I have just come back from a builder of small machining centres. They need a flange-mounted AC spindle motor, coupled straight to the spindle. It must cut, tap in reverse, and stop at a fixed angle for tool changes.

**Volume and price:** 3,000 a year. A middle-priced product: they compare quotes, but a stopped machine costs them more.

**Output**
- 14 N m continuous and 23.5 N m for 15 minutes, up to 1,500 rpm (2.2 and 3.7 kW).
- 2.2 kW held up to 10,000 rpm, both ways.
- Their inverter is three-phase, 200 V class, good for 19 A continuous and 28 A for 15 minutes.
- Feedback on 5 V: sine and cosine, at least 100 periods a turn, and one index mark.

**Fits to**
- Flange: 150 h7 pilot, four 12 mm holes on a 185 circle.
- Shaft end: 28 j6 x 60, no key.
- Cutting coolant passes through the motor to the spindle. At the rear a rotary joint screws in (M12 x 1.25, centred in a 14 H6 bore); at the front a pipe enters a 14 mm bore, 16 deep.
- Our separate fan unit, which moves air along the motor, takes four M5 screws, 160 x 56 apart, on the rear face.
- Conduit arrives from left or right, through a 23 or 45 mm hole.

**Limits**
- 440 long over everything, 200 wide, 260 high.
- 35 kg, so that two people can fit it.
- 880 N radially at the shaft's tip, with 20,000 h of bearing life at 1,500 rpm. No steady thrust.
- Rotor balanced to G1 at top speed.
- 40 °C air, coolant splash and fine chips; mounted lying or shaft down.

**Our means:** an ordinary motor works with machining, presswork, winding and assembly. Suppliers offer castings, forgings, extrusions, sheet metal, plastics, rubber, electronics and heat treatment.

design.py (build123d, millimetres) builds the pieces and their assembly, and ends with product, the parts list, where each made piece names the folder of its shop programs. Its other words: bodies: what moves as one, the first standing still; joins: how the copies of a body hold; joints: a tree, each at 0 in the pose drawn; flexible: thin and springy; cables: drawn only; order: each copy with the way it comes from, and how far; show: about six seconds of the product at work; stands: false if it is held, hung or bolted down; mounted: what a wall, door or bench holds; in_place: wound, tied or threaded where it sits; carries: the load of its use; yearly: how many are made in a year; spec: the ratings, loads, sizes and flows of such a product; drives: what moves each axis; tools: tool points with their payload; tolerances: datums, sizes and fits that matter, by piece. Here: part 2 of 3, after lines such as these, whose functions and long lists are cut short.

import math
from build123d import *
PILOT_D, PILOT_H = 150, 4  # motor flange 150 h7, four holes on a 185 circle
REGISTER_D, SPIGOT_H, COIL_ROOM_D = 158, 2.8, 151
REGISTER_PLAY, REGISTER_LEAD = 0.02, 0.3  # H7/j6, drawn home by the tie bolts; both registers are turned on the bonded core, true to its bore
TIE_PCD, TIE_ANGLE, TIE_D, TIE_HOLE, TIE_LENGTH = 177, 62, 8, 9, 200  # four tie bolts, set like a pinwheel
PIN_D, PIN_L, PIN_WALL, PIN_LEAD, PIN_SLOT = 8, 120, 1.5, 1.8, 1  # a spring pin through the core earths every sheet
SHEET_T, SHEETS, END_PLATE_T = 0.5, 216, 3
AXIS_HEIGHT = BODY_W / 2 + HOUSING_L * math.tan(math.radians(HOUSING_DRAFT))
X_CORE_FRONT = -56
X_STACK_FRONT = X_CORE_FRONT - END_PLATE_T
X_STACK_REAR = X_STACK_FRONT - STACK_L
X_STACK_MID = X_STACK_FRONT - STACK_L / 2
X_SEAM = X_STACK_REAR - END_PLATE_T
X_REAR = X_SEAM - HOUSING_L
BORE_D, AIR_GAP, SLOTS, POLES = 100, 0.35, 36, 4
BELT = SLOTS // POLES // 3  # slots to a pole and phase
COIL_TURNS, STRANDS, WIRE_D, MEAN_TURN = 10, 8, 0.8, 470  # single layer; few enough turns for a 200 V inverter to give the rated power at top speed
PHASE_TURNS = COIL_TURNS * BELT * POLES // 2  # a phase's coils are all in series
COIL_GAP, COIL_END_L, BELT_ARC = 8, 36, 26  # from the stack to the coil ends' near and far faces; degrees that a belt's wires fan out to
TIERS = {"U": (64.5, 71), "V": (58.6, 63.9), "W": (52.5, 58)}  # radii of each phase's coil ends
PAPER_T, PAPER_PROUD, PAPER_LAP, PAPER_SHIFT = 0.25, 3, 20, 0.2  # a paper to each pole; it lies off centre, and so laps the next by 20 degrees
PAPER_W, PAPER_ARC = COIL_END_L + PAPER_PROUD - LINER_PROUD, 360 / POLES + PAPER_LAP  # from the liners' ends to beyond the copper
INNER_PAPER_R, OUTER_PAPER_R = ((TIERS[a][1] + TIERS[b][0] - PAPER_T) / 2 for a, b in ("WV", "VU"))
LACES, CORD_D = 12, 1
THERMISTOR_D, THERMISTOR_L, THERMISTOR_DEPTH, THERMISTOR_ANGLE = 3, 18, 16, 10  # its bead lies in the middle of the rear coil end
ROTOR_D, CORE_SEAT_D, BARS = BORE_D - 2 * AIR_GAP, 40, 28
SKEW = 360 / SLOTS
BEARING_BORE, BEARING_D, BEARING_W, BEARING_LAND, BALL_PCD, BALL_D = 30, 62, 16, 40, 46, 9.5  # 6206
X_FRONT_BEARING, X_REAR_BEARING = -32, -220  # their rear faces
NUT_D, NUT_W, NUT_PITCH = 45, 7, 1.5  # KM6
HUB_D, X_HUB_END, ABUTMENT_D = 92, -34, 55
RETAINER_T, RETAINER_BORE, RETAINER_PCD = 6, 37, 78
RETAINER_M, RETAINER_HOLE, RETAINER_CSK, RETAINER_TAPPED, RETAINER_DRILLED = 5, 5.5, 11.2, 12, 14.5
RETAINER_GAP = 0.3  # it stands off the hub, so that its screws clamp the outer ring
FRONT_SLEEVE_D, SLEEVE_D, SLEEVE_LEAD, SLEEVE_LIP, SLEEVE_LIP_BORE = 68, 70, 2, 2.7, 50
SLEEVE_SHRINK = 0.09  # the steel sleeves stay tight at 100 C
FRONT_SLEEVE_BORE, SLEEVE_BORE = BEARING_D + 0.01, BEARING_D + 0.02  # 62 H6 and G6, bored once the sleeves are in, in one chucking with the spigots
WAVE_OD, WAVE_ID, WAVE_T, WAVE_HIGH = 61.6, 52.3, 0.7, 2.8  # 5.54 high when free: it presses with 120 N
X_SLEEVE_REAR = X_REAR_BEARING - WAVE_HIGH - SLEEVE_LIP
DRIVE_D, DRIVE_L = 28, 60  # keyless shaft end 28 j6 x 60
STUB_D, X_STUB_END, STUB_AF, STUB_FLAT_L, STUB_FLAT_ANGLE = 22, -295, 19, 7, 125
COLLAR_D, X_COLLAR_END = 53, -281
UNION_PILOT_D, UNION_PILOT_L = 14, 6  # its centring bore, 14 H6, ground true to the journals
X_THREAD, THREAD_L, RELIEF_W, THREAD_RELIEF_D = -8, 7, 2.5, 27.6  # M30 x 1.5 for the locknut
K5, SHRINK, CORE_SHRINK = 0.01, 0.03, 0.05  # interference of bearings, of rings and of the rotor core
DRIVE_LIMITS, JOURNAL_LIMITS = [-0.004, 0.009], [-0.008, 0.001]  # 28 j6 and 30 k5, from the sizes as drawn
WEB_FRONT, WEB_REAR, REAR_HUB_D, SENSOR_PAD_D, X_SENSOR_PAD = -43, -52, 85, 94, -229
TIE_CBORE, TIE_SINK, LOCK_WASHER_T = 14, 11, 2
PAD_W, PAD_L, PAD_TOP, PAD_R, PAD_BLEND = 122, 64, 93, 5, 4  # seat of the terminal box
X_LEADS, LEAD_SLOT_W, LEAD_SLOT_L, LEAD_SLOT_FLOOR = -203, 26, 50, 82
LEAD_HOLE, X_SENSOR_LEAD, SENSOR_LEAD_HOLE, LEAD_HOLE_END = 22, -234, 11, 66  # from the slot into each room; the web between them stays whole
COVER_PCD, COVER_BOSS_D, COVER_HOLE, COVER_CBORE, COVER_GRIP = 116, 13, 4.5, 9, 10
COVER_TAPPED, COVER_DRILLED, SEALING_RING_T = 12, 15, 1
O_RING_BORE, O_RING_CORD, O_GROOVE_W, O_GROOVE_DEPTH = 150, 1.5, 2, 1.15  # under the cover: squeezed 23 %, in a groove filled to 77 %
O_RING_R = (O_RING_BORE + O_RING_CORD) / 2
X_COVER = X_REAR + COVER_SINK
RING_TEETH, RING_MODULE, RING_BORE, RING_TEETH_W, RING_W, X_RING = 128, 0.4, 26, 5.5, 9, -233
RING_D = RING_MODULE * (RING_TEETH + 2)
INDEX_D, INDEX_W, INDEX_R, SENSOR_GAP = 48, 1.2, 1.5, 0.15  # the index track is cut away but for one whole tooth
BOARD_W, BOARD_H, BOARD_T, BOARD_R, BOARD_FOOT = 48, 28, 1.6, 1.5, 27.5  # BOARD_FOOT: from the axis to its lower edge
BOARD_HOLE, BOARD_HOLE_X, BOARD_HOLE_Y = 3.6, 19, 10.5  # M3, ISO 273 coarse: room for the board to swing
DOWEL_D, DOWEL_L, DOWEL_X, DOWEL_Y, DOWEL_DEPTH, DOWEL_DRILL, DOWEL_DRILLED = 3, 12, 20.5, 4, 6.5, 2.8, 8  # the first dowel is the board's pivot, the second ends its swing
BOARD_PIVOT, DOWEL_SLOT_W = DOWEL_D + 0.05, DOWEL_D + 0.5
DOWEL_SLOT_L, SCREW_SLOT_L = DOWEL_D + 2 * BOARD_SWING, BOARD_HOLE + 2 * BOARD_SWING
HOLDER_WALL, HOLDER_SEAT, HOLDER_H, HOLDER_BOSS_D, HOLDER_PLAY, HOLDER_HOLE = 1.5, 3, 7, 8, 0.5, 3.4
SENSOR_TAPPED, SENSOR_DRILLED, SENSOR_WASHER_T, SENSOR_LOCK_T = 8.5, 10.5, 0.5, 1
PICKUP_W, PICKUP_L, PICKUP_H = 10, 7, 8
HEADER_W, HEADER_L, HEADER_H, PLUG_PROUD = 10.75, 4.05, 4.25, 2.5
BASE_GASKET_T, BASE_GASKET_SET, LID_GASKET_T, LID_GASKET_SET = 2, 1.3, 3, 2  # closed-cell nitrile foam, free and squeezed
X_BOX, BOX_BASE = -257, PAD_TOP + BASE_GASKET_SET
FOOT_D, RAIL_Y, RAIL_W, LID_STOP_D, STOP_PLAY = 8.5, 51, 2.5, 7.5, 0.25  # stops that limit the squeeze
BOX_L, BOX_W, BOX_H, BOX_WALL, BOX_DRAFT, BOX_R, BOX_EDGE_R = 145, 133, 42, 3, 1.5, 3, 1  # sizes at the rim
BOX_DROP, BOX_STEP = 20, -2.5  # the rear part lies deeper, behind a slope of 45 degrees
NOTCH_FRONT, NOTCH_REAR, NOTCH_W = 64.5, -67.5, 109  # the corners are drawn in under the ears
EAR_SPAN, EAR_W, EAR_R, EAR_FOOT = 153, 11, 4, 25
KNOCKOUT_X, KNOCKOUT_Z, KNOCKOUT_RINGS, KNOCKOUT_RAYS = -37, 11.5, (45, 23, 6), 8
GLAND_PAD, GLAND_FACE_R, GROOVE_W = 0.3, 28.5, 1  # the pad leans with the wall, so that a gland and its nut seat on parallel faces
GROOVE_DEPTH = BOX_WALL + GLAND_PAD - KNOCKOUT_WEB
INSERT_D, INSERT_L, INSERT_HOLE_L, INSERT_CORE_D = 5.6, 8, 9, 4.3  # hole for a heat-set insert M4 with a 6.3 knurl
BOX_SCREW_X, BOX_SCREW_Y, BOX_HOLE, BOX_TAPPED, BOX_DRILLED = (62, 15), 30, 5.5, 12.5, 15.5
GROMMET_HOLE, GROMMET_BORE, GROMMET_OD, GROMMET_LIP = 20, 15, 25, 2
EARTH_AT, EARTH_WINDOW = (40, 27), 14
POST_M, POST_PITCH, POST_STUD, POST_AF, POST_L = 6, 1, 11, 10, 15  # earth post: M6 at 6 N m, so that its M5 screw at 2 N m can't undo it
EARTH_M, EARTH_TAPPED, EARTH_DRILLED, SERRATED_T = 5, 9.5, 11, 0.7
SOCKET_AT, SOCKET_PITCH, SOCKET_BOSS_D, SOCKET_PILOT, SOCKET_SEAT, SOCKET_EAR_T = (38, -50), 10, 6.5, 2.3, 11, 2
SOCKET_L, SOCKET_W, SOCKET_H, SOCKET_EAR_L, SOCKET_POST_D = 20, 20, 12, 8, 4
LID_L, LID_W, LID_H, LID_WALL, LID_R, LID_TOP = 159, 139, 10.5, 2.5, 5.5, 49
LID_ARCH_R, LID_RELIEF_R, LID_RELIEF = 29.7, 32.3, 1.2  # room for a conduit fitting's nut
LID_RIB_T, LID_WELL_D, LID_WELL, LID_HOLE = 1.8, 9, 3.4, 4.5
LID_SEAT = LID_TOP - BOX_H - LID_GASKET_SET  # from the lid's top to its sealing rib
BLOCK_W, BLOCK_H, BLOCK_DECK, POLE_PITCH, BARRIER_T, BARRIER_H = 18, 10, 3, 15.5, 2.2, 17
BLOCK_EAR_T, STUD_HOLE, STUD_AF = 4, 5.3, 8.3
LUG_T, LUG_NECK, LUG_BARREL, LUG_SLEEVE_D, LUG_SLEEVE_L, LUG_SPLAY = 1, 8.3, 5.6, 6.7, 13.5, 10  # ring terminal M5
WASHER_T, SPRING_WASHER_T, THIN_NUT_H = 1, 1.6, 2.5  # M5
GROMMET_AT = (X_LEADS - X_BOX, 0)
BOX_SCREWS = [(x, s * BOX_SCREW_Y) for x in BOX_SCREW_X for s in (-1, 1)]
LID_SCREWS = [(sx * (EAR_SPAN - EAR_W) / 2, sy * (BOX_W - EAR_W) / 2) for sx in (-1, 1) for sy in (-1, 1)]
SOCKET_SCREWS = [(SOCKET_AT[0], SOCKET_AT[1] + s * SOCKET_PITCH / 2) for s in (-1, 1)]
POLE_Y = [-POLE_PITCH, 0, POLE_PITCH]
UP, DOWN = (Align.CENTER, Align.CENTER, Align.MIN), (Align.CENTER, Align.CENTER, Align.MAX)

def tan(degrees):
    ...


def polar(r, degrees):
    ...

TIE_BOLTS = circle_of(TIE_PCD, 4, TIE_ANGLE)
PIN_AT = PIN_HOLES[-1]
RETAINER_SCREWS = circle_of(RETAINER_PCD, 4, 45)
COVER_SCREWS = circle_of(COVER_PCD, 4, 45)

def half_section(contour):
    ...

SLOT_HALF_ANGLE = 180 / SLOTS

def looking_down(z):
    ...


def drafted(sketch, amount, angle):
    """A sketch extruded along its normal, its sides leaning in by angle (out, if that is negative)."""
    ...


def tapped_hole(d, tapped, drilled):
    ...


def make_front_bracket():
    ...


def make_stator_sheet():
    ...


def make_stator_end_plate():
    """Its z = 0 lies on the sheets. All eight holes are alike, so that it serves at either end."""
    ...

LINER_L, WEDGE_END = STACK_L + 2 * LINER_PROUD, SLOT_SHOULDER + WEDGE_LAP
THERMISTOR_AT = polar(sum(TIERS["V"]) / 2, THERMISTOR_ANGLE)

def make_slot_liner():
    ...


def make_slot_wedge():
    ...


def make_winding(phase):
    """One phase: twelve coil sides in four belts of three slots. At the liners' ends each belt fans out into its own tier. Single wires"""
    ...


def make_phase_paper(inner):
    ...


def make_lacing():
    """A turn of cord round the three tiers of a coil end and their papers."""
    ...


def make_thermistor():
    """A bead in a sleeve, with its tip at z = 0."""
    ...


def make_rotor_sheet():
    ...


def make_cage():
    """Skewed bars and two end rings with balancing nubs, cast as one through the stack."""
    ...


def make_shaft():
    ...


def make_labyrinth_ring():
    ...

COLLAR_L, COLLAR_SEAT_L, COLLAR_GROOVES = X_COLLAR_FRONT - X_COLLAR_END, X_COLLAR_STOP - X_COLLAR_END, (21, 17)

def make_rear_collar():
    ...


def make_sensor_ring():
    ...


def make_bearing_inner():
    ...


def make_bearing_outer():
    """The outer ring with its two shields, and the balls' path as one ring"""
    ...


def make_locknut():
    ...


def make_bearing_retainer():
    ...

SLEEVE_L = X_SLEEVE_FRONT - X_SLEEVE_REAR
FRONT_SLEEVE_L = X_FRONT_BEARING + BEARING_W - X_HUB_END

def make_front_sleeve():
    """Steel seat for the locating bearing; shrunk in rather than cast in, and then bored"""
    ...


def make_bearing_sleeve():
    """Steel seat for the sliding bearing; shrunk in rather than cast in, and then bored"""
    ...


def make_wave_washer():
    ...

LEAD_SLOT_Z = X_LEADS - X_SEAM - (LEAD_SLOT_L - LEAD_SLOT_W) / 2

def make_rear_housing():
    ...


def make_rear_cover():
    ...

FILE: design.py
# ---------------------------------------------------------------- sensor head: x across, y away from the axis, from the board's lower edge

BOARD_HOLES = [(s * BOARD_HOLE_X, BOARD_HOLE_Y) for s in (-1, 1)]
BOARD_DOWELS = [(s * DOWEL_X, DOWEL_Y) for s in (-1, 1)]


def make_sensor_board():
    """Round holes at the pivot's end and radial slots at the other, so that the pickup's gap can be set; the two screws clamp it there."""
    with BuildPart() as board:
        with BuildSketch():
            RectangleRounded(BOARD_W, BOARD_H, BOARD_R, align=(Align.CENTER, Align.MIN))
            with Locations(BOARD_HOLES[0]):
                Circle(BOARD_HOLE / 2, mode=Mode.SUBTRACT)
            with Locations(BOARD_HOLES[1]):
                SlotOverall(SCREW_SLOT_L, BOARD_HOLE, rotation=90, mode=Mode.SUBTRACT)
            with Locations(BOARD_DOWELS[0]):
                Circle(BOARD_PIVOT / 2, mode=Mode.SUBTRACT)
            with Locations(BOARD_DOWELS[1]):
                SlotOverall(DOWEL_SLOT_L, DOWEL_SLOT_W, rotation=90, mode=Mode.SUBTRACT)
        extrude(amount=BOARD_T)
    return board.part


def make_sensor_holder():
    """A tray with two cheeks, open toward the ring and the plug."""
    inside = BOARD_W + 2 * HOLDER_PLAY
    with BuildSketch() as plan:
        RectangleRounded(inside + 2 * HOLDER_WALL + 0.4, BOARD_H, 1, align=(Align.CENTER, Align.MIN))
    with BuildSketch(Plane.XY.offset(HOLDER_WALL)) as room:
        Rectangle(inside, 3 * BOARD_H)
    with BuildPart() as holder:
        add(drafted(plan.sketch, HOLDER_H, 1))
        add(drafted(room.sketch, HOLDER_H, -1), mode=Mode.SUBTRACT)
        with BuildSketch(Plane.XY.offset(HOLDER_WALL)):
            with Locations(*BOARD_HOLES):
                Circle(HOLDER_BOSS_D / 2)
            with Locations((0, 2), (0, BOARD_H - 2)):
                SlotOverall(BOARD_W / 2, HOLDER_WALL)  # ribs under the pickup and the plug
        extrude(amount=HOLDER_SEAT - HOLDER_WALL)
        with Locations(*BOARD_HOLES, *BOARD_DOWELS):
            Hole(HOLDER_HOLE / 2, HOLDER_H)
    return holder.part


def make_pickup():
    with BuildPart() as pickup:
        Box(PICKUP_W, PICKUP_L, PICKUP_H, align=(Align.CENTER, Align.MIN, Align.MIN))
        chamfer(pickup.edges().filter_by(Axis.Z).group_by(Axis.Y)[0], 1.5)
    return pickup.part


def make_board_header():
    """Its mouth, at y = 0, looks along +y."""
    with BuildPart() as header:
        Box(HEADER_W, HEADER_L, HEADER_H, align=(Align.CENTER, Align.MAX, Align.MIN))
        with Locations((0, 0, 0.6)):
            Box(HEADER_W - 2, HEADER_L - 1, HEADER_H - 1.2, align=(Align.CENTER, Align.MAX, Align.MIN), mode=Mode.SUBTRACT)
    return header.part


def make_board_plug():
    with BuildPart() as plug:
        with Locations((0, PLUG_PROUD, 0.6)):
            Box(HEADER_W - 2, HEADER_L - 1 + PLUG_PROUD, HEADER_H - 1.2, align=(Align.CENTER, Align.MAX, Align.MIN))
        with Locations((0, PLUG_PROUD, HEADER_H - 0.6)):
            Box(4, PLUG_PROUD - 0.3, 1.2, align=(Align.CENTER, Align.MAX, Align.MIN))  # latch and key
    return plug.part


# ---------------------------------------------------------------- terminal box

def box_plan(inset=0):
    """The box's walls at the rim, without the ears."""
    with BuildSketch(looking_down(BOX_H)) as plan:
        Rectangle(BOX_L - 2 * inset, NOTCH_W - 2 * inset)
        with Locations(((NOTCH_FRONT + NOTCH_REAR) / 2, 0)):
            Rectangle(NOTCH_FRONT - NOTCH_REAR - 2 * inset, BOX_W - 2 * inset)
        fillet(plan.vertices().filter_by(lambda v: abs(v.Y) > BOX_W / 2 - inset - 1 or abs(v.X) > BOX_L / 2 - inset - 1), BOX_R - inset / 4)
    return plan.sketch


def under_box(inset=0):
    """All that lies under the stepped floor."""
    shift = inset * tan(22.5)
    with BuildPart() as under:
        with BuildSketch(Plane.XZ) as side:
            Polygon((-BOX_L, -3 * BOX_DROP), (BOX_L, -3 * BOX_DROP), (BOX_L, inset), (BOX_STEP - shift, inset),
                    (BOX_STEP - shift - BOX_DROP, inset - BOX_DROP), (-BOX_L, inset - BOX_DROP), align=None)
            fillet(side.vertices().filter_by(lambda v: abs(v.X) < BOX_L / 2), 2)
        extrude(amount=BOX_W, both=True)
    return under.part


def gland_face(side, depth=0):
    """The plane of the flat pad round a knockout, looking outward, or one at a depth under it."""
    y = BOX_W / 2 - (BOX_H - KNOCKOUT_Z) * tan(BOX_DRAFT) + GLAND_PAD - depth
    return Plane(origin=(KNOCKOUT_X, side * y, KNOCKOUT_Z), x_dir=(-side, 0, 0), z_dir=(0, side, -tan(BOX_DRAFT)))


def gland_outline():
    top = (BOX_H - KNOCKOUT_Z) * math.hypot(1, tan(BOX_DRAFT))
    x, y = polar(GLAND_FACE_R, -BOX_DRAFT)
    with BuildSketch() as outline:
        with BuildLine():
            ThreePointArc((-x, y), (0, -GLAND_FACE_R), (x, y))
            Polyline((x, y), (x + (top - y) * tan(BOX_DRAFT), top), (-x - (top - y) * tan(BOX_DRAFT), top), (-x, y))
        make_face()
    return outline.sketch


def knockout_grooves(side):
    """Break grooves: three rings and the rays between them."""
    with BuildPart() as grooves:
        with BuildSketch(gland_face(side, GROOVE_DEPTH)):
            for d in KNOCKOUT_RINGS:
                Circle((d + GROOVE_W) / 2)
                Circle((d - GROOVE_W) / 2, mode=Mode.SUBTRACT)
            with PolarLocations((KNOCKOUT_RINGS[0] + KNOCKOUT_RINGS[-1]) / 4, KNOCKOUT_RAYS):
                Rectangle((KNOCKOUT_RINGS[0] - KNOCKOUT_RINGS[-1]) / 2, GROOVE_W)
        extrude(amount=GROOVE_DEPTH + 1, dir=(0, side, 0))
    return grooves.part


def box_outside():
    walls, under = drafted(box_plan(), BOX_H + BOX_DROP + 1, BOX_DRAFT), under_box()
    with BuildPart() as outside:
        add(walls)
        add(under, mode=Mode.SUBTRACT)
        fillet(new_edges(walls, under, combined=outside.part), BOX_EDGE_R)
        with BuildSketch(looking_down(BOX_H), mode=Mode.PRIVATE) as ears:
            RectangleRounded(EAR_SPAN, BOX_W, EAR_R)
            with Locations((-BOX_L, 0), (BOX_L, 0)):
                Rectangle(BOX_L + 2 * BOX_WALL + 2, NOTCH_W - 1, mode=Mode.SUBTRACT)
        add(drafted(ears.sketch, BOX_H - EAR_FOOT, BOX_DRAFT))  # ears for the lid's screws
        for side in (-1, 1):
            extrude(gland_face(side) * gland_outline(), BOX_WALL / 2, dir=(0, -side, 0))
        with BuildSketch():
            with Locations(*BOX_SCREWS):
                Circle(FOOT_D / 2)
            with Locations(*[(X_REAR + PAD_L / 2 - X_BOX, s * RAIL_Y) for s in (-1, 1)]):
                SlotOverall(PAD_L - 4, RAIL_W)
        extrude(amount=-BASE_GASKET_SET)  # feet and rails, which stand on the housing
    return outside.part


def box_room():
    """What the box encloses, with the holes in its floor and ears."""
    grow = 2 * tan(BOX_DRAFT)
    with BuildPart() as room:
        add(drafted(box_plan(BOX_WALL), BOX_H + BOX_DROP, BOX_DRAFT))
        add(under_box(BOX_WALL), mode=Mode.SUBTRACT)
        with BuildSketch(looking_down(BOX_H), mode=Mode.PRIVATE) as mouth:
            Rectangle(BOX_L - 2 * BOX_WALL, BOX_W - 2 * BOX_WALL)
            with Locations(*LID_SCREWS):
                RectangleRounded(EAR_W + 2, EAR_W + 2, 3, mode=Mode.SUBTRACT)
        add(drafted(mouth.sketch, BOX_H - EAR_FOOT - BOX_WALL, BOX_DRAFT))
        with Locations(*[(x, y, SOCKET_SEAT) for x, y in SOCKET_SCREWS]):
            Cone((SOCKET_BOSS_D + grow * (SOCKET_SEAT - BOX_WALL)) / 2, SOCKET_BOSS_D / 2, SOCKET_SEAT - BOX_WALL, align=DOWN, mode=Mode.SUBTRACT)
            Cone(SOCKET_PILOT / 2 - 0.08, SOCKET_PILOT / 2, SOCKET_SEAT - BOX_WALL + 0.5, align=DOWN)
        with Locations((SOCKET_AT[0] - SOCKET_L, SOCKET_AT[1], SOCKET_SEAT)):
            Cone((SOCKET_POST_D + grow * (SOCKET_SEAT - BOX_WALL)) / 2, SOCKET_POST_D / 2, SOCKET_SEAT - BOX_WALL, align=DOWN, mode=Mode.SUBTRACT)  # under the socket's mouth
        with Locations(*[(x, y, BOX_H) for x, y in LID_SCREWS]):
            Cylinder(INSERT_D / 2, INSERT_HOLE_L, align=DOWN)
            Cone(INSERT_CORE_D / 2 - 0.15, INSERT_CORE_D / 2, BOX_H - EAR_FOOT - BOX_WALL, align=DOWN)
        for d, places, under in ((BOX_HOLE, BOX_SCREWS, BASE_GASKET_SET), (GROMMET_HOLE, [GROMMET_AT], 0), (EARTH_WINDOW, [EARTH_AT], 0)):
            with Locations(*[(x, y, BOX_WALL) for x, y in places]):
                Cylinder(d / 2, BOX_WALL + under, align=DOWN)
    return room.part


def make_terminal_box():
    grooves = [knockout_grooves(side) for side in (-1, 1)]
    with BuildPart() as box:
        add(box_outside())
        add(box_room(), mode=Mode.SUBTRACT)
        add(grooves, mode=Mode.SUBTRACT)
    return box.part


def lid_outside():
    """The lid's z = 0 is its top."""
    with BuildPart() as outside:
        with BuildSketch(Plane.XY.offset(-LID_H)):
            RectangleRounded(LID_L, LID_W, LID_R)
        extrude(amount=LID_H, taper=BOX_DRAFT)
        fillet(outside.edges().group_by(Axis.Z)[-1], 1.5)
        with Locations(*LID_SCREWS):
            Cone(LID_WELL_D / 2 - 0.1, LID_WELL_D / 2 + 0.1, LID_WELL, align=DOWN, mode=Mode.SUBTRACT)
    return outside.part


def make_lid():
    with BuildSketch(Plane.XY.offset(-LID_H)) as mouth:
        RectangleRounded(LID_L - 2 * LID_WALL + 0.3, LID_W - 2 * LID_WALL + 0.3, LID_R - 2)
    with BuildSketch(Plane.XY.offset(-LID_SEAT)) as seat:
        Rectangle(BOX_L - 2 * BOX_WALL + 2 * LID_RIB_T, BOX_W - 2 * BOX_WALL + 2 * LID_RIB_T)
        Rectangle(BOX_L - 2 * BOX_WALL, BOX_W - 2 * BOX_WALL, mode=Mode.SUBTRACT)
        with Locations(*[(x + math.copysign(0.3, x), y + math.copysign(0.3, y)) for x, y in LID_SCREWS]):
            RectangleRounded(LID_WELL_D + 4.6, LID_WELL_D + 4.6, 3)
    with BuildPart() as room:
        add(drafted(mouth.sketch, LID_H - LID_WALL, BOX_DRAFT))
        add(drafted(seat.sketch, LID_SEAT, -BOX_DRAFT), mode=Mode.SUBTRACT)  # sealing rib and screw seats
    with BuildPart() as lid:
        add(lid_outside())
        add(room.part, mode=Mode.SUBTRACT)
        with Locations(*[(x, y, -LID_SEAT) for x, y in LID_SCREWS]):
            Cylinder(LID_STOP_D / 2, LID_GASKET_SET, align=DOWN)  # stops, which stand on the box's ears
        with Locations(*LID_SCREWS):
            Hole(LID_HOLE / 2, LID_H)
        for side in (-1, 1):
            for radius, depth in ((LID_ARCH_R, LID_WALL + 0.5), (LID_RELIEF_R, LID_RELIEF)):
                with Locations(Location((KNOCKOUT_X, side * LID_W / 2, KNOCKOUT_Z - LID_TOP), (90, 0, 0))):
                    Cylinder(radius, 2 * depth, mode=Mode.SUBTRACT)
    return lid.part

def make_lid_gasket():
    """A closed frame that passes inside the lid's screws; its self-adhesive back holds it in the lid."""
    notch = LID_STOP_D / 2 + STOP_PLAY
    with BuildPart() as gasket:
        with BuildSketch() as plan:
            Rectangle(BOX_L - 4 * BOX_WALL, BOX_W - 4 * BOX_WALL)
            with Locations(*LID_SCREWS):
                Rectangle(4 * notch, 4 * notch, mode=Mode.SUBTRACT)
            fillet(plan.vertices(), 1)
            window = plan.sketch
            RectangleRounded(EAR_SPAN, BOX_W, EAR_R)
            add(window, mode=Mode.SUBTRACT)
            with Locations(*[(x + math.copysign(notch, x), y + math.copysign(notch, y)) for x, y in LID_SCREWS]):
                RectangleRounded(4 * notch, 4 * notch, notch, mode=Mode.SUBTRACT)
        extrude(amount=LID_GASKET_T)
    return gasket.part


def make_base_gasket():
    with BuildPart() as gasket:
        with BuildSketch():
            with Locations((sum(BOX_SCREW_X) / 2, 0)):
                RectangleRounded(PAD_L, 2 * RAIL_Y - RAIL_W - 2 * STOP_PLAY, 2)
            with Locations((LEAD_SLOT_Z + X_SEAM - X_BOX, 0)):
                SlotOverall(LEAD_SLOT_L, LEAD_SLOT_W, mode=Mode.SUBTRACT)
            with Locations(*BOX_SCREWS):
                Circle(FOOT_D / 2 + STOP_PLAY, mode=Mode.SUBTRACT)
            with Locations(EARTH_AT):
                Circle(EARTH_WINDOW / 2, mode=Mode.SUBTRACT)
        extrude(amount=BASE_GASKET_T)
    return gasket.part


def block_outside():
    with BuildPart() as outside:
        with BuildSketch():
            SlotCenterToCenter(2 * BOX_SCREW_Y, BLOCK_W, rotation=90)
        extrude(amount=BLOCK_EAR_T, taper=1)
        with BuildSketch():
            Rectangle(BLOCK_W, 3 * POLE_PITCH)
        extrude(amount=BLOCK_H, taper=1)
        with BuildSketch():
            with GridLocations(0, POLE_PITCH, 1, 4):
                Rectangle(BLOCK_W, BARRIER_T + 2 * BARRIER_H * tan(1))
        extrude(amount=BARRIER_H, taper=1)
    return outside.part


def make_terminal_block():
    with BuildPart() as block:
        add(block_outside())
        with BuildSketch():
            with Locations(*[(0, y) for y in POLE_Y]):
                RegularPolygon(STUD_AF / 2 + 0.1, 6, major_radius=False)
        extrude(amount=BLOCK_H - BLOCK_DECK, taper=1, mode=Mode.SUBTRACT)  # pockets that keep the studs from turning
        with Locations(*[(0, y) for y in POLE_Y]):
            Hole(STUD_HOLE / 2, BARRIER_H)
        with Locations((0, BOX_SCREW_Y), (0, -BOX_SCREW_Y)):
            Cone(BOX_HOLE / 2 + BLOCK_EAR_T * tan(1), BOX_HOLE / 2, BLOCK_EAR_T, align=UP, mode=Mode.SUBTRACT)
    return block.part


# The earth post's z = 0 is its shoulder; its turned ends cut the hexagon's corners.
POST_CORNERS, POST_NECK_D, POST_NECK_L = 1.2 * POST_AF, POST_M - 1.3 * POST_PITCH, 1.5 * POST_PITCH
POST = [(0, -POST_STUD), (POST_M, -POST_STUD, 0.7), (POST_M, -POST_NECK_L), (POST_NECK_D, -POST_NECK_L), (POST_NECK_D, 0),
        (POST_AF - 0.2, 0), (POST_CORNERS, 0.6), (POST_CORNERS, POST_L - 0.6), (POST_AF - 0.2, POST_L), (0, POST_L)]


def make_earth_post():
    hole = tapped_hole(EARTH_M, EARTH_TAPPED, EARTH_DRILLED)
    with BuildPart() as post:
        revolve(half_section(POST), Axis.Z)
        with BuildSketch():
            RegularPolygon(POST_AF / 2, 6, major_radius=False)
        extrude(amount=2 * POST_L, both=True, mode=Mode.INTERSECT)
        with Locations((0, 0, POST_L)):
            add(hole, mode=Mode.SUBTRACT)
    return post.part


# ---------------------------------------------------------------- other bought parts

def make_screw(d, length, head_d, head_h, drive, key):
    """A socket cap ("socket"), pan head ("cross") or hexagon ("hexagon") screw; key: across the flats or the recess."""
    with BuildPart() as screw:
        revolve(half_section([(0, 0), (0, -length), (d, -length, 0.12 * d), (d, 0)]), Axis.Z)
        if drive == "hexagon":
            with BuildSketch():
                RegularPolygon(key / 2, 6, major_radius=False)
            extrude(amount=head_h)
        else:
            revolve(half_section([(0, 0), (head_d, 0), (head_d, head_h, 0, head_h * (0.1 if drive == "socket" else 0.55)), (0, head_h)]), Axis.Z)
            with BuildSketch(Plane.XY.offset(head_h)):
                if drive == "socket":
                    RegularPolygon(key / 2, 6, major_radius=False)
                else:
                    Rectangle(key, key / 4)
                    Rectangle(key / 4, key)
            extrude(amount=-0.55 * head_h, mode=Mode.SUBTRACT)
    return screw.part


def make_countersunk_screw(d, length, head_d, key):
    """Its origin is the middle of the head's top."""
    with BuildPart() as screw:
        revolve(half_section([(0, 0), (0, -length), (d, -length, 0.1 * d), (d, (d - head_d) / 2), (head_d, 0)]), Axis.Z)
        with BuildSketch():
            RegularPolygon(key / 2, 6, major_radius=False)
        extrude(amount=-0.4 * d, mode=Mode.SUBTRACT)
    return screw.part


def make_ring(bore, outside, height):
    with BuildPart() as ring:
        Cylinder(outside / 2, height, align=UP)
        Hole(bore / 2, height)
    return ring.part


def make_spring_washer(outside, section):
    with BuildPart() as washer:
        add(make_ring(outside - 2 * section, outside, section))
        with Locations(Location((outside / 2, 0, section / 2), (30, 0, 0))):
            Box(outside / 2, 0.3, 4 * section, mode=Mode.SUBTRACT)  # the split
    return washer.part


def make_spring_pin():
    with BuildPart() as pin:
        Cylinder(PIN_D / 2, PIN_L)
        chamfer(pin.edges().filter_by(GeomType.CIRCLE), PIN_LEAD, PIN_WALL / 2)
        Hole(PIN_D / 2 - PIN_WALL, PIN_L)
        Box(PIN_SLOT, PIN_D, PIN_L, align=(Align.CENTER, Align.MAX, Align.CENTER), mode=Mode.SUBTRACT)  # the slot
    return pin.part


def make_nut(height):
    with BuildPart() as nut:
        with BuildSketch():
            RegularPolygon(8 / 2, 6, major_radius=False)
            Circle(5 / 2, mode=Mode.SUBTRACT)
        extrude(amount=height)
    return nut.part


def make_insert():
    """Drawn at its hole's size, without the knurl that melts into the wall"""
    with BuildPart() as insert:
        Cylinder(INSERT_D / 2, INSERT_L, align=DOWN)
        Hole(4 / 2, INSERT_L)
    return insert.part


def make_serrated_washer():
    """As pressed flat, with its teeth outside."""
    with BuildPart() as washer:
        add(make_ring(6.4, 11, SERRATED_T))
        with PolarLocations(11 / 2, 12):
            Box(2.4, 0.4, SERRATED_T, align=UP, mode=Mode.SUBTRACT)
    return washer.part


def make_o_ring():
    with BuildPart() as ring:
        Torus(O_RING_R, O_RING_CORD / 2)
    return ring.part


def make_dowel():
    with BuildPart() as dowel:
        Cylinder(DOWEL_D / 2, DOWEL_L, align=UP)
        chamfer(dowel.edges().filter_by(GeomType.CIRCLE), DOWEL_D / 10)
    return dowel.part


def make_grommet():
    low, high = -GROMMET_LIP, BOX_WALL + GROMMET_LIP
    with BuildPart() as grommet:
        revolve(half_section([(GROMMET_BORE, low, 0, 0.4), (GROMMET_OD, low, 0, 0.8), (GROMMET_OD, 0), (GROMMET_HOLE, 0), (GROMMET_HOLE, BOX_WALL),
                              (GROMMET_OD, BOX_WALL), (GROMMET_OD, high, 0, 0.8), (GROMMET_BORE, high, 0, 0.4)]), Axis.Z)
    return grommet.part


def make_lug():
    with BuildPart() as lug:
        with BuildSketch():
            Circle(9.5 / 2)
            Rectangle(LUG_NECK - 0.2, 0.85 * LUG_BARREL, align=(Align.MIN, Align.CENTER))
            Circle(5.3 / 2, mode=Mode.SUBTRACT)
        extrude(amount=LUG_T)
        with BuildSketch(Plane.YZ.offset(LUG_NECK - 0.8)):
            with Locations((0, LUG_BARREL / 2)):
                Circle(LUG_BARREL / 2)
                Circle(LUG_BARREL / 2 - LUG_T, mode=Mode.SUBTRACT)
        extrude(amount=6.2)
    return lug.part


def make_lug_sleeve():
    with BuildPart() as sleeve:
        with BuildSketch(Plane.YZ.offset(LUG_NECK)):
            with Locations((0, LUG_BARREL / 2)):
                Circle(LUG_SLEEVE_D / 2)
                Circle(LUG_BARREL / 2 + 0.03, mode=Mode.SUBTRACT)
        extrude(amount=LUG_SLEEVE_L)
    return sleeve.part


def make_signal_socket():
    """Its origin lies between its two screws; the keyed mouth looks along -x."""
    with BuildPart() as socket:
        Box(SOCKET_EAR_L, SOCKET_W, SOCKET_EAR_T, align=UP)
        with Locations((0, -SOCKET_PITCH / 2), (0, SOCKET_PITCH / 2)):
            Hole(3.2 / 2, SOCKET_EAR_T)
        with Locations((-(SOCKET_EAR_L + SOCKET_L) / 2, 0)):
            Box(SOCKET_L, SOCKET_W, SOCKET_H, align=UP)
        mouth = Plane.YZ.offset(-SOCKET_EAR_L / 2 - SOCKET_L).shift_origin((-SOCKET_EAR_L / 2 - SOCKET_L, 0, SOCKET_H / 2))
        with BuildSketch(mouth):
            Rectangle(SOCKET_W - 3, SOCKET_H - 3)
            with Locations((SOCKET_W / 4, SOCKET_H / 2 - 2)):
                Rectangle(1.5, 2, mode=Mode.SUBTRACT)  # key
            with GridLocations(2.5, 3.8, 6, 2):
                Rectangle(0.8, 0.8, mode=Mode.SUBTRACT)  # pins
        extrude(amount=SOCKET_L / 2, mode=Mode.SUBTRACT)
    return socket.part


# ---------------------------------------------------------------- assembly

MOTOR = Location(Plane(origin=(0, 0, AXIS_HEIGHT), x_dir=(0, 1, 0), z_dir=(1, 0, 0)))
BOX = Location((X_BOX, 0, AXIS_HEIGHT + BOX_BASE))


def at(station, turn=0, xy=(0, 0)):
    return MOTOR * Location((*xy, station), (0, 0, turn))


def rearward(station, xy=(0, 0)):
    """A place whose own z looks to the rear."""
    return at(station, 0, xy) * Rotation(0, 180, 0)


def in_box(xy, z, turn=0):
    return BOX * Location((*xy, z), (0, 0, turn))


HEAD = rearward(X_SENSOR_PAD, (0, BOARD_FOOT))
BOARD_TOP = HOLDER_SEAT + BOARD_T
POLES_AT = [(BOX_SCREW_X[1], y) for y in POLE_Y]
DECK = BOX_WALL + BLOCK_H
LUGS = [in_box(p, DECK + THIN_NUT_H, -LUG_SPLAY * p[1] / POLE_PITCH) for p in POLES_AT]
PAPER_MIDS = [X_STACK_MID + s * (LINER_L + PAPER_W) / 2 for s in (1, -1)]
PAPERS = [at(x, 360 / POLES * k) * Location(polar(PAPER_SHIFT, PAPER_ARC / 2 + 90)) for x in PAPER_MIDS for k in range(POLES)]
X_COIL_REAR = X_STACK_REAR - COIL_END_L
LUG_TOP, EARTH_TOP = DECK + THIN_NUT_H + LUG_T, SERRATED_T + POST_L - BASE_GASKET_SET

if __name__ == "__main__":
    stator_sheet, end_plate, liner, wedge, lacing = make_stator_sheet(), make_stator_end_plate(), make_slot_liner(), make_slot_wedge(), make_lacing()
    inner_paper, outer_paper = make_phase_paper(INNER_PAPER_R), make_phase_paper(OUTER_PAPER_R)
    rotor_sheet, bearing_inner, bearing_outer = make_rotor_sheet(), make_bearing_inner(), make_bearing_outer()
    tie_bolt, lock_washer, sensor_lock = make_screw(TIE_D, TIE_LENGTH, 13, 8, "socket", 6), make_spring_washer(12.7, LOCK_WASHER_T), make_spring_washer(5.6, SENSOR_LOCK_T)
    spring_washer, sensor_washer, sealing_ring, dowel = make_spring_washer(8.8, SPRING_WASHER_T), make_ring(3.2, 7, SENSOR_WASHER_T), make_ring(4.2, 8, SEALING_RING_T), make_dowel()
    retainer_screw, cover_screw, sensor_screw = make_countersunk_screw(RETAINER_M, 16, RETAINER_CSK, 3), make_screw(4, 20, 7, 4, "socket", 3), make_screw(3, 12, 5.5, 3, "socket", 2.5)
    box_screw, block_screw, stud = make_screw(5, 16, 8.5, 5, "socket", 4), make_screw(5, 20, 8.5, 5, "socket", 4), make_screw(5, 16, 9.2, 3.5, "hexagon", 8)
    lid_screw, socket_screw = make_screw(4, 10, 8, 3.1, "cross", 4), make_screw(2.9, 9.5, 5.5, 2.4, "cross", 3)
    washer, thin_nut, nut, insert, lug, lug_sleeve = make_ring(5.3, 10, WASHER_T), make_nut(THIN_NUT_H), make_nut(4.7), make_insert(), make_lug(), make_lug_sleeve()
    assembly = Compound(children=[
        at(0) * make_front_bracket(),  # Front bracket-1
        at(X_HUB_END) * make_front_sleeve(),  # Front sleeve-1
        *[place * end_plate for place in (at(X_STACK_FRONT), rearward(X_STACK_REAR))],  # Stator end plate
        *[at(X_STACK_FRONT - SHEET_T * (k + 1)) * stator_sheet for k in range(SHEETS)],  # Stator sheet
        at(X_STACK_MID, 0, PIN_AT) * make_spring_pin(),  # Core pin-1
        *[at(X_STACK_MID, 360 / SLOTS * k) * liner for k in range(SLOTS)],  # Slot liner
        *[at(X_STACK_MID, 360 / SLOTS * k) * wedge for k in range(SLOTS)],  # Slot wedge
        at(X_STACK_MID) * make_winding("U"),  # Winding U-1
        at(X_STACK_MID) * make_winding("V"),  # Winding V-1
        at(X_STACK_MID) * make_winding("W"),  # Winding W-1
        *[place * inner_paper for place in PAPERS],  # Inner phase paper
        *[place * outer_paper for place in PAPERS],  # Outer phase paper
        *[at(x, 360 / LACES * k - SLOT_HALF_ANGLE) * Location(((TIERS["U"][1] + TIERS["W"][0]) / 2, 0, 0)) * lacing for x in PAPER_MIDS for k in range(LACES)],  # Lacing
        at(X_COIL_REAR + THERMISTOR_DEPTH, 0, THERMISTOR_AT) * make_thermistor(),  # Thermistor-1
        at(0, STUB_FLAT_ANGLE - 90) * make_shaft(),  # Shaft-1
        *[at(X_STACK_REAR + SHEET_T * k, SKEW * (k + 0.5) / SHEETS) * rotor_sheet for k in range(SHEETS)],  # Rotor sheet
        at(X_STACK_REAR) * make_cage(),  # Cage-1
        *[at(x) * bearing_inner for x in (X_FRONT_BEARING, X_REAR_BEARING)],  # Bearing inner ring
        *[at(x) * bearing_outer for x in (X_FRONT_BEARING, X_REAR_BEARING)],  # Bearing outer ring
        at(X_FRONT_BEARING + BEARING_W) * make_locknut(),  # Locknut-1
        at(0) * make_labyrinth_ring(),  # Labyrinth ring-1
        at(X_HUB_END - RETAINER_GAP) * make_bearing_retainer(),  # Bearing retainer-1
        *[rearward(X_HUB_END - RETAINER_GAP - RETAINER_T, p) * retainer_screw for p in RETAINER_SCREWS],  # Retainer screw
        at(X_SEAM) * make_rear_housing(),  # Rear housing-1
        at(X_SLEEVE_REAR) * make_bearing_sleeve(),  # Bearing sleeve-1
        at(X_REAR_BEARING - WAVE_HIGH) * make_wave_washer(),  # Wave washer-1
        *[rearward(X_REAR + TIE_SINK, p) * lock_washer for p in TIE_BOLTS],  # Lock washer
        *[rearward(X_REAR + TIE_SINK - LOCK_WASHER_T, p) * tie_bolt for p in TIE_BOLTS],  # Tie bolt
        rearward(X_RING) * make_sensor_ring(),  # Sensor ring-1
        *[HEAD * Location((*p, -DOWEL_DEPTH)) * dowel for p in BOARD_DOWELS],  # Sensor dowel
        HEAD * make_sensor_holder(),  # Sensor holder-1
        HEAD * Location((0, 0, HOLDER_SEAT)) * make_sensor_board(),  # Sensor board-1
        HEAD * Location((0, RING_D / 2 + SENSOR_GAP - BOARD_FOOT, BOARD_TOP)) * make_pickup(),  # Pickup-1
        HEAD * Location((0, BOARD_H - 1, BOARD_TOP)) * make_board_header(),  # Board header-1
        HEAD * Location((0, BOARD_H - 1, BOARD_TOP)) * make_board_plug(),  # Board plug-1
        *[HEAD * Location((*p, BOARD_TOP)) * sensor_washer for p in BOARD_HOLES],  # Sensor washer
        *[HEAD * Location((*p, BOARD_TOP + SENSOR_WASHER_T)) * sensor_lock for p in BOARD_HOLES],  # Sensor lock washer
        *[HEAD * Location((*p, BOARD_TOP + SENSOR_WASHER_T + SENSOR_LOCK_T)) * sensor_screw for p in BOARD_HOLES],  # Sensor screw
        at(X_COVER + O_GROOVE_DEPTH / 2) * make_o_ring(),  # Cover O-ring-1
        at(X_COVER) * make_rear_cover(),  # Rear cover-1
        *[rearward(X_COVER - COVER_GRIP, p) * sealing_ring for p in COVER_SCREWS],  # Sealing ring
        *[rearward(X_COVER - COVER_GRIP - SEALING_RING_T, p) * cover_screw for p in COVER_SCREWS],  # Cover screw
        at(X_COLLAR_END) * make_rear_collar(),  # Rear collar-1
        in_box((0, 0), -(BASE_GASKET_SET + BASE_GASKET_T) / 2) * make_base_gasket(),  # Base gasket-1
        BOX * make_terminal_box(),  # Terminal box-1
        in_box(GROMMET_AT, 0) * make_grommet(),  # Grommet-1
        *[in_box(p, BOX_H) * insert for p in LID_SCREWS],  # Insert
        *[in_box(p, BOX_WALL) * washer for p in BOX_SCREWS[:2]],  # Washer
        *[in_box(p, BOX_WALL + WASHER_T) * box_screw for p in BOX_SCREWS[:2]],  # Box screw
        in_box(POLES_AT[1], BOX_WALL) * make_terminal_block(),  # Terminal block-1
        *[in_box(p, BOX_WALL + BLOCK_EAR_T) * washer for p in BOX_SCREWS[2:]],  # Washer
        *[in_box(p, BOX_WALL + BLOCK_EAR_T + WASHER_T) * block_screw for p in BOX_SCREWS[2:]],  # Block screw
        *[in_box(p, DECK - BLOCK_DECK) * Rotation(180, 0, 0) * stud for p in POLES_AT],  # Terminal stud
        *[in_box(p, DECK) * thin_nut for p in POLES_AT],  # Stud nut
        *[place * lug for place in LUGS],  # Ring terminal
        *[place * lug_sleeve for place in LUGS],  # Ring terminal sleeve
        *[in_box(p, LUG_TOP) * washer for p in POLES_AT],  # Washer
        *[in_box(p, LUG_TOP + WASHER_T) * spring_washer for p in POLES_AT],  # Spring washer
        *[in_box(p, LUG_TOP + WASHER_T + SPRING_WASHER_T) * nut for p in POLES_AT],  # Terminal nut
        in_box(EARTH_AT, -BASE_GASKET_SET) * make_serrated_washer(),  # Serrated washer-1
        in_box(EARTH_AT, SERRATED_T - BASE_GASKET_SET) * make_earth_post(),  # Earth post-1
        in_box(EARTH_AT, EARTH_TOP) * washer,  # Washer
        in_box(EARTH_AT, EARTH_TOP + WASHER_T) * spring_washer,  # Spring washer
        in_box(EARTH_AT, EARTH_TOP + WASHER_T + SPRING_WASHER_T) * make_screw(5, 10, 9.5, 3.7, "cross", 5),  # Earth screw-1
        in_box(SOCKET_AT, SOCKET_SEAT) * make_signal_socket(),  # Signal socket-1
        *[in_box(p, SOCKET_SEAT + SOCKET_EAR_T) * socket_screw for p in SOCKET_SCREWS],  # Socket screw
        in_box((0, 0), BOX_H + LID_GASKET_SET - LID_GASKET_T) * make_lid_gasket(),  # Lid gasket-1
        in_box((0, 0), LID_TOP) * make_lid(),  # Lid-1
        *[in_box(p, LID_TOP - LID_WELL) * lid_screw for p in LID_SCREWS],  # Lid screw
    ])


def copies(name, count, first=1):
    return [f"{name}-{k}" for k in range(first, first + count)]


def made(folder, material, finish, **more):
    return {"folder": folder, "material": material, "finish": finish, **more}


def thread(male, d, pitch, start, end):
    return {"male": male, "d": d, "pitch": pitch, "from": list(start), "to": list(end)}


def fits(*rounds):
    """The limits of a piece's diameters, each as (diameter, z, band)."""
    return {"features": [{"at": [0, 0, z], "d": d, "size": band} for d, z, band in rounds]}


def steps(names, way, travel):
    return [{"put": [name], "from": way, "travel": travel} for name in names]


def together(names, way, travel):
    return {"put": names, "from": way, "travel": travel}


def on_axis(station, y, z, way):
    """A point of a lead, y and z from the motor's axis."""
    return ["frame", [station, y, AXIS_HEIGHT + z], way]


def over_base(x, y, z, way):
    return on_axis(X_BOX + x, y, BOX_BASE + z, way)


X_LEAD_RUN = X_COIL_REAR - PAPER_PROUD - 3  # where the leads lie on the rear coil end, over its papers and lacing


def round_coil(station, phase, angle, sense):
    """A point of a lead that runs round a phase's tier."""
    return on_axis(station, *polar(sum(TIERS[phase]) / 2, angle), [0, *polar(sense, angle + 90)])


def phase_lead(phase, lug_place, y, angle):
    barrel, way = (lug_place * Location((LUG_NECK + 4, 0, LUG_BARREL / 2))).position, -lug_place.x_axis.direction
    mouth, sense = barrel - way * (LUG_SLEEVE_L - 4), math.copysign(1, 90 - angle)
    return {"d": 3.6, "finish": {"U": "red plastic", "V": "white plastic", "W": "black plastic"}[phase], "through": [
        round_coil(X_COIL_REAR - 1.8, phase, angle, sense), round_coil(X_LEAD_RUN, phase, angle + 22 * sense, sense),
        on_axis(X_LEAD_RUN, y, sum(TIERS[phase]) / 2 + 12, TOP), over_base(GROMMET_AT[0] - 3, y, 0, TOP),
        ["frame", list(mouth), list(way)], ["frame", list(barrel), list(way)]]}


def star_link(a, b, angle):
    return {"d": 3.6, "finish": "yellow plastic", "through": [
        round_coil(X_COIL_REAR - 1.8, a, angle, 1), round_coil(X_LEAD_RUN, a, angle + 22, 1), round_coil(X_LEAD_RUN, b, angle + 50, 1), round_coil(X_COIL_REAR - 1.8, b, angle + 75, 1)]}


def thermistor_lead(side):
    d = 1.2
    apart = side * d * 0.55
    return {"d": d, "finish": "white plastic", "through": [
        on_axis(X_COIL_REAR + THERMISTOR_DEPTH - THERMISTOR_L, THERMISTOR_AT[0], THERMISTOR_AT[1] + apart, REAR),
        round_coil(X_LEAD_RUN + apart, "V", THERMISTOR_ANGLE + 6, 1), round_coil(X_LEAD_RUN + apart, "U", 65, 1), on_axis(X_LEADS + apart, 7, 78, [0.2, -0.3, 1]),
        over_base(GROMMET_AT[0] + 3.5 + apart, 3, 3, TOP), over_base(GROMMET_AT[0] + 5 + apart, -20, 30, [0, -1, 0.1]),
        over_base(SOCKET_AT[0] + 10, SOCKET_AT[1] - 4 + apart, SOCKET_WIRES[1] + 1, REAR), over_base(SOCKET_WIRES[0], SOCKET_AT[1] - 4 + apart, SOCKET_WIRES[1], REAR)]}


FRONT, REAR, TOP, BELOW = [1, 0, 0], [-1, 0, 0], [0, 0, 1], [0, 0, -1]
STATOR_STACK = ["Stator end plate-1", *copies("Stator sheet", SHEETS), "Stator end plate-2"]
ROTOR_STACK = copies("Rotor sheet", SHEETS)
WINDINGS = [f"Winding {phase}-1" for phase in TIERS]
BLACK, BRIGHT, ARAMID = "#131519 paint", "bright steel", "#efe6c8 plastic"
BEARING = "ball bearing 6206-2RZ P5 C3, 30 x 62 x 16, high-speed grease for 150 C"
WIRE = {"bought": f"enamelled copper wire {STRANDS} x {WIRE_D} mm, class H, {PHASE_TURNS} turns, {PHASE_TURNS * MEAN_TURN / 1000} m, wound in place",
        "material": "copper", "finish": "copper", "grams": 1010}
LUG = "crimp ring terminal M5, yellow, 4-6 mm2"
SOCKET_WIRES = (SOCKET_AT[0] - SOCKET_EAR_L / 2, SOCKET_SEAT + SOCKET_H - 3.5)

product = {
    "name": "Flange-mounted AC spindle motor, 2.2 / 3.7 kW",
    "yearly": 3000,
    "pieces": {
        "Front bracket": made("front_bracket", "aluminium A356", BLACK),
        "Front sleeve": made("front_sleeve", "steel C45", "steel"),
        "Stator end plate": made("stator_end_plate", "mild steel S235", BLACK),
        "Stator sheet": made("stator_sheet", "electrical steel M400-50A", BLACK),  # only the rim is painted, on the finished stack
        # Liners, wedges and papers are NMN laminate, class F (155 C): aramid paper on both faces of a PET film, and cut and formed like it
        "Slot liner": made("slot_liner", "PET", ARAMID),
        "Slot wedge": made("slot_wedge", "PET", ARAMID),
        "Inner phase paper": made("inner_phase_paper", "PET", ARAMID),
        "Outer phase paper": made("outer_phase_paper", "PET", ARAMID),
        "Shaft": made("shaft", "alloy steel 42CrMo4", BRIGHT, threads=[thread(True, BEARING_BORE, NUT_PITCH, (0, 0, X_THREAD), (0, 0, X_THREAD - THREAD_L))]),
        # The cast core's bore is ground, and its rim once it is on the shaft
        "Rotor sheet": made("rotor_sheet", "electrical steel M400-50A", "steel"),
        "Cage": made("cage", "aluminium A356", "aluminium"),
        "Labyrinth ring": made("labyrinth_ring", "free-cutting steel 11SMnPb30", BRIGHT),
        "Bearing retainer": made("bearing_retainer", "free-cutting steel 11SMnPb30", "blackened steel"),
        "Rear housing": made("rear_housing", "aluminium A356", BLACK),
        "Bearing sleeve": made("bearing_sleeve", "steel C45", "steel"),
        "Sensor ring": made("sensor_ring", "free-cutting steel 11SMnPb30", "steel"),
        "Sensor holder": made("sensor_holder", "PBT-GF30 V0", "black plastic"),
        "Sensor board": made("sensor_board", "FR4", "green"),
        "Rear cover": made("rear_cover", "aluminium A380", "aluminium"),
        "Rear collar": made("rear_collar", "free-cutting steel 11SMnPb30", BRIGHT),
        "Base gasket": made("base_gasket", "foam", "black rubber"),
        "Terminal box": made("terminal_box", "PBT-GF30 V0", "#10111a plastic"),
        "Terminal block": made("terminal_block", "bakelite", "#4a2c1c plastic"),
        "Earth post": made("earth_post", "free-cutting steel 11SMnPb30", "zinc steel",
                           threads=[thread(True, POST_M, POST_PITCH, (0, 0, -POST_NECK_L), (0, 0, -POST_STUD))]),
        "Lid gasket": made("lid_gasket", "foam", "black rubber"),
        "Lid": made("lid", "PBT-GF30 V0", "#10111a plastic"),
        **{f"Winding {phase}": WIRE for phase in TIERS},
        "Lacing": {"bought": "polyester lacing cord 1 mm, class F", "material": "fabric", "finish": "#e8d98a plastic", "grams": 0.1},
        "Thermistor": {"bought": "NTC winding thermistor in a 3 mm PTFE sleeve, 200 C, with two leads", "material": "plastic", "finish": "blue plastic", "grams": 1},
        "Bearing inner ring": {"bought": BEARING, "material": "bearing steel", "finish": BRIGHT, "grams": 60},
        "Bearing outer ring": {"bought": BEARING, "material": "bearing steel", "finish": BRIGHT, "grams": 140},
        "Locknut": {"bought": "bearing locknut KM6, M30 x 1.5", "material": "steel", "finish": "blackened steel", "grams": 43,
                    "threads": [thread(False, BEARING_BORE, NUT_PITCH, (0, 0, 0), (0, 0, NUT_W))]},
        "Wave washer": {"bought": "wave spring washer for bearing 6206, 61.6 x 52.3 x 0.7, 120 N", "material": "spring steel", "finish": BRIGHT, "grams": 4.6},
        "Lock washer": {"bought": "spring lock washer M8, DIN 7980, square section, 8.1 x 12.7 x 2", "material": "zinc steel", "finish": "zinc steel", "grams": 1},
        "Spring washer": {"bought": "spring lock washer M5, DIN 7980, square section, 5.1 x 8.8 x 1.6", "material": "zinc steel", "finish": "zinc steel", "grams": 0.4},
        "Sensor lock washer": {"bought": "spring lock washer M3, DIN 7980, square section, 3.1 x 5.6 x 1", "material": "zinc steel", "finish": "zinc steel", "grams": 0.1},
        "Core pin": {"bought": "slotted spring pin ISO 8752 8 x 120, heavy duty", "material": "spring steel", "finish": "steel", "grams": 27},
        "Pickup": {"bought": "magnetoresistive tooth sensor for module 0.4, sine, cosine and reference-tooth bridges with bias magnet, 5 V", "material": "plastic", "finish": "grey plastic", "grams": 2},
        "Board header": {"bought": "JST GH header SM06B-GHS-TB, 6 poles, keyed", "material": "plastic", "finish": "white plastic", "grams": 0.3},
        "Board plug": {"bought": "JST GH plug GHR-06V-S, 6 poles, latching", "material": "plastic", "finish": "white plastic", "grams": 0.2},
        "Signal socket": {"bought": "signal socket, 12 poles, 2.5 mm pitch, keyed, with fixing ear, 250 V 3 A", "material": "plastic", "finish": "grey plastic", "grams": 6},
        "Grommet": {"bought": "rubber grommet for a 20 mm hole, 20 x 15, 3 mm panel", "material": "rubber", "finish": "black rubber", "grams": 2.2, "flexible": True},
        "Ring terminal": {"bought": LUG, "material": "copper, tinned", "finish": "tin", "grams": 1.4},
        "Ring terminal sleeve": {"bought": LUG, "material": "pvc", "finish": "yellow plastic", "grams": 0.2},
        "Serrated washer": {"bought": "serrated lock washer DIN 6798 A 6.4, 11 x 0.7, zinc-plated", "material": "zinc steel", "finish": "zinc steel", "grams": 0.3},

        "Sealing ring": {"bought": "flat sealing ring DIN 7603 A 4 x 8 x 1, aluminium", "material": "aluminium", "finish": "aluminium", "grams": 0.1},
        "Insert": {"bought": "brass heat-set insert M4 x 8, knurl 6.3, for a 5.6 hole", "material": "brass", "finish": "brass", "grams": 1,
                   "threads": [thread(False, 4, 0.7, (0, 0, 0), (0, 0, -INSERT_L))]},
        "Cover O-ring": {"bought": "ORING 150x1.5", "material": "rubber NBR"},
        "Sensor dowel": {"bought": "ISO2338 3x12"},
        # The locknut and all socket screws take thread-locker; the earth post takes contact grease instead.
        "Tie bolt": {"bought": "ISO4762 M8x200"},  # 12 N m
        "Retainer screw": {"bought": "ISO10642 M5x16"},  # 3 N m
        "Cover screw": {"bought": "ISO4762 M4x20"},
        "Sensor screw": {"bought": "ISO4762 M3x12"},  # 0.3 N m
        "Box screw": {"bought": "ISO4762 M5x16"},  # 1.5 N m, as the block's screws
        "Block screw": {"bought": "ISO4762 M5x20"},
        "Earth screw": {"bought": "ISO7045 M5x10"},
        "Lid screw": {"bought": "ISO7045 M4x10"},
        "Socket screw": {"bought": "TAPPING 2.9x9.5"},
        "Terminal stud": {"bought": "ISO4017 M5x16", "finish": "brass"},
        "Stud nut": {"bought": "ISO4035 M5", "finish": "brass"},
        "Terminal nut": {"bought": "ISO4032 M5", "finish": "brass"},
        "Washer": {"bought": "ISO7089 M5"},
        "Sensor washer": {"bought": "ISO7089 M3"},
    },
    # Shrink fits, registers and bearing seats are drawn and cut at the middle of their bands.
    "tolerances": {
        "Shaft": fits((DRIVE_D, DRIVE_L / 2, DRIVE_LIMITS), (UNION_PILOT_D, X_STUB_END + UNION_PILOT_L / 2, "H6"),
                      *[(BEARING_BORE + K5, x + BEARING_W / 2, JOURNAL_LIMITS) for x in (X_FRONT_BEARING, X_REAR_BEARING)],
                      (CORE_SEAT_D + CORE_SHRINK, X_STACK_MID, "js6"), (DRIVE_D + SHRINK, X_THREAD / 2, "js6"),
                      (RING_BORE + SHRINK, X_RING - RING_W / 2, "js6"), (STUB_D + SHRINK, X_COLLAR_END + COLLAR_SEAT_L / 2, "js6")),
        "Rotor sheet": fits((CORE_SEAT_D, SHEET_T / 2, "JS7")),
        "Labyrinth ring": fits((DRIVE_D, X_THREAD / 2, "JS7")),
        "Sensor ring": fits((RING_BORE, RING_W / 2, "JS7")),
        "Rear collar": fits((STUB_D, COLLAR_SEAT_L / 2, "JS7")),
        "Front sleeve": fits((FRONT_SLEEVE_D + SLEEVE_SHRINK, FRONT_SLEEVE_L / 2, "js7"), (FRONT_SLEEVE_BORE, FRONT_SLEEVE_L / 2, "JS6")),
        "Bearing sleeve": fits((SLEEVE_D + SLEEVE_SHRINK, SLEEVE_L / 2, "js7"), (SLEEVE_BORE, SLEEVE_L / 2, "JS6")),
        "Front bracket": fits((PILOT_D, PILOT_H / 2, "h7"), (FRONT_SLEEVE_D, X_HUB_END + FRONT_SLEEVE_L / 2, "JS7"),
                              (REGISTER_D - REGISTER_PLAY, X_CORE_FRONT - SPIGOT_H / 2, "js6")),
        "Rear housing": fits((SLEEVE_D, X_SLEEVE_REAR - X_SEAM + SLEEVE_L / 2, "JS7"), (REGISTER_D - REGISTER_PLAY, SPIGOT_H / 2, "js6")),
        "Stator end plate": fits((REGISTER_D, END_PLATE_T / 2, "JS7")),
    },
    "bodies": {"frame": ["Front bracket-1"],
               "rotor": ["Shaft-1", *ROTOR_STACK, "Cage-1", *copies("Bearing inner ring", 2), "Locknut-1", "Labyrinth ring-1", "Sensor ring-1", "Rear collar-1"]},
    "joins": [
        *[[a, b, "glue"] for a, b in zip(STATOR_STACK, STATOR_STACK[1:])],  # bonding varnish
        *[["Core pin-1", name, "press"] for name in (STATOR_STACK[1], STATOR_STACK[-2])],  # it grips every sheet between them too
        *[[name, "Stator sheet-1", "glue"] for name in copies("Slot liner", SLOTS)],  # impregnating varnish
        *[[a, b, "glue"] for a, b in zip(copies("Slot wedge", SLOTS), copies("Slot liner", SLOTS))],
        *[[name, f"Slot liner-{1 + k * BELT}", "glue"] for k, name in enumerate(WINDINGS)],
        *[[name, "Winding W-1", "glue"] for name in copies("Inner phase paper", len(PAPERS))],
        *[[name, "Winding V-1", "glue"] for name in [*copies("Outer phase paper", len(PAPERS)), "Thermistor-1"]],
        *[[name, "Winding U-1", "tie"] for name in copies("Lacing", 2 * LACES)],
        *[["Cage-1", name, "overmould"] for name in ROTOR_STACK],  # cast through the stack
        # Rings, core and sleeves are shrunk on or in, hot; the plug latches; the inserts are set with heat
        *[[name, "Shaft-1", "press"] for name in [*ROTOR_STACK, *copies("Bearing inner ring", 2), "Labyrinth ring-1", "Sensor ring-1", "Rear collar-1"]],
        ["Front sleeve-1", "Front bracket-1", "press"], ["Bearing sleeve-1", "Rear housing-1", "press"],
        ["Pickup-1", "Sensor board-1", "solder"], ["Board header-1", "Sensor board-1", "solder"], ["Board plug-1", "Board header-1", "press"],
        *[[name, "Terminal box-1", "press"] for name in copies("Insert", 4)],
        *[[name, "Rear housing-1", "press"] for name in copies("Sensor dowel", 2)],
        ["Lid gasket-1", "Lid-1", "glue"],
    ],
    "joints": [{"name": "spindle", "type": "hinge", "on": "frame", "moves": "rotor", "at": [0, 0, AXIS_HEIGHT], "axis": FRONT}],
    # All three phases turn the cage, by induction. The peak holds for 15 minutes; the rated torque needs the separate fan unit to last
    "drives": [{"joint": "spindle", "by": ["Winding U-1", "Cage-1"], "rated": 14, "peak": 23.5, "speed": 10000 * 6}],
    "tools": [{"on": "Shaft-1", "at": [DRIVE_L, 0, AXIS_HEIGHT], "payload_kg": 90}],  # no payload: the radial load allowed at the shaft's tip
    # Power: the spindle inverter, three-phase 200 V class, 19 A continuous and 28 A peak, enters by a knockout and lands on the three M5 studs;
    #   4 mm2 leads run from there to the phases U, V and W, and two links close the star point. The inverter holds the breaker and the overcurrent trip.
    # Earth: the supply's earth lands on the earth post, and goes by its serrated washer to the bare seat of the rear housing, by the tie bolts to the front bracket,
    #   and by the bare joint faces and the core pin to every sheet.
    # Sensor: 5 V, 30 mA from the inverter, by the signal socket and a six-core shielded lead (5 V, 0 V, sine, cosine, index, reference) to the board.
    # Thermistor: two cores to the signal socket. At 140 C in the coil end, 15 K under the class F limit, and on a stop, the inverter brakes the rotor and opens its contactor.
    # There is no brake, and this unit comes without its fan.
    "cables": [
        phase_lead("U", LUGS[0], -4, 140), phase_lead("V", LUGS[1], 0, 140), phase_lead("W", LUGS[2], 4, 32),
        star_link("U", "V", 182), star_link("V", "W", 272),
        {"d": 3.5, "finish": "grey plastic", "through": [
            on_axis(X_SENSOR_PAD - BOARD_TOP - HEADER_H / 2, 0, BOARD_FOOT + BOARD_H - 1 + PLUG_PROUD, TOP), on_axis(X_SENSOR_LEAD - 1.5, 0, 76, TOP),
            on_axis(X_SENSOR_LEAD + 10, -4, 86.5, [1, -0.4, 0]), on_axis(X_LEADS - 8, -8.5, 86, FRONT),
            over_base(GROMMET_AT[0] + 3.5, -3, 3, TOP), over_base(GROMMET_AT[0] + 3.5, -20, 25, [0, -1, 0.15]),
            over_base(SOCKET_AT[0] + 6, SOCKET_AT[1] + 3, SOCKET_WIRES[1] + 1, REAR), over_base(SOCKET_WIRES[0], SOCKET_AT[1] + 3, SOCKET_WIRES[1], REAR)]},
        thermistor_lead(-1), thermistor_lead(1),
    ],
    "order": [
        {"put": ["Shaft-1"]},  # it stands upright in the nest, its lower end face on the anvil, so that no fit is seated through a bearing's balls
        {"group": "rotor core", "steps": [{"put": ROTOR_STACK[:1]}, *steps(ROTOR_STACK[1:], FRONT, 10),
                                          together(["Cage-1"], FRONT, 130)]},  # not pushed in: it is cast where it lies
        # On the shaft the core's rim is ground, and the rotor is balanced to G1 at its two end rings; the washers differ from rotor to rotor and are left out
        together(["@rotor core"], REAR, 255),
        together(["Bearing inner ring-2", "Bearing outer ring-2"], REAR, 95),
        {"group": "front end", "steps": [
            {"put": ["Front bracket-1"]},
            together(["Front sleeve-1"], REAR, 50),  # and bored in place
            together(["Bearing inner ring-1", "Bearing outer ring-1"], REAR, 50),
            together(["Bearing retainer-1"], REAR, 35),
            together(copies("Retainer screw", 4), REAR, 40)]},
        together(["@front end"], FRONT, 125),  # the stub stands on the anvil; a tube through the bracket's bore presses on the inner ring
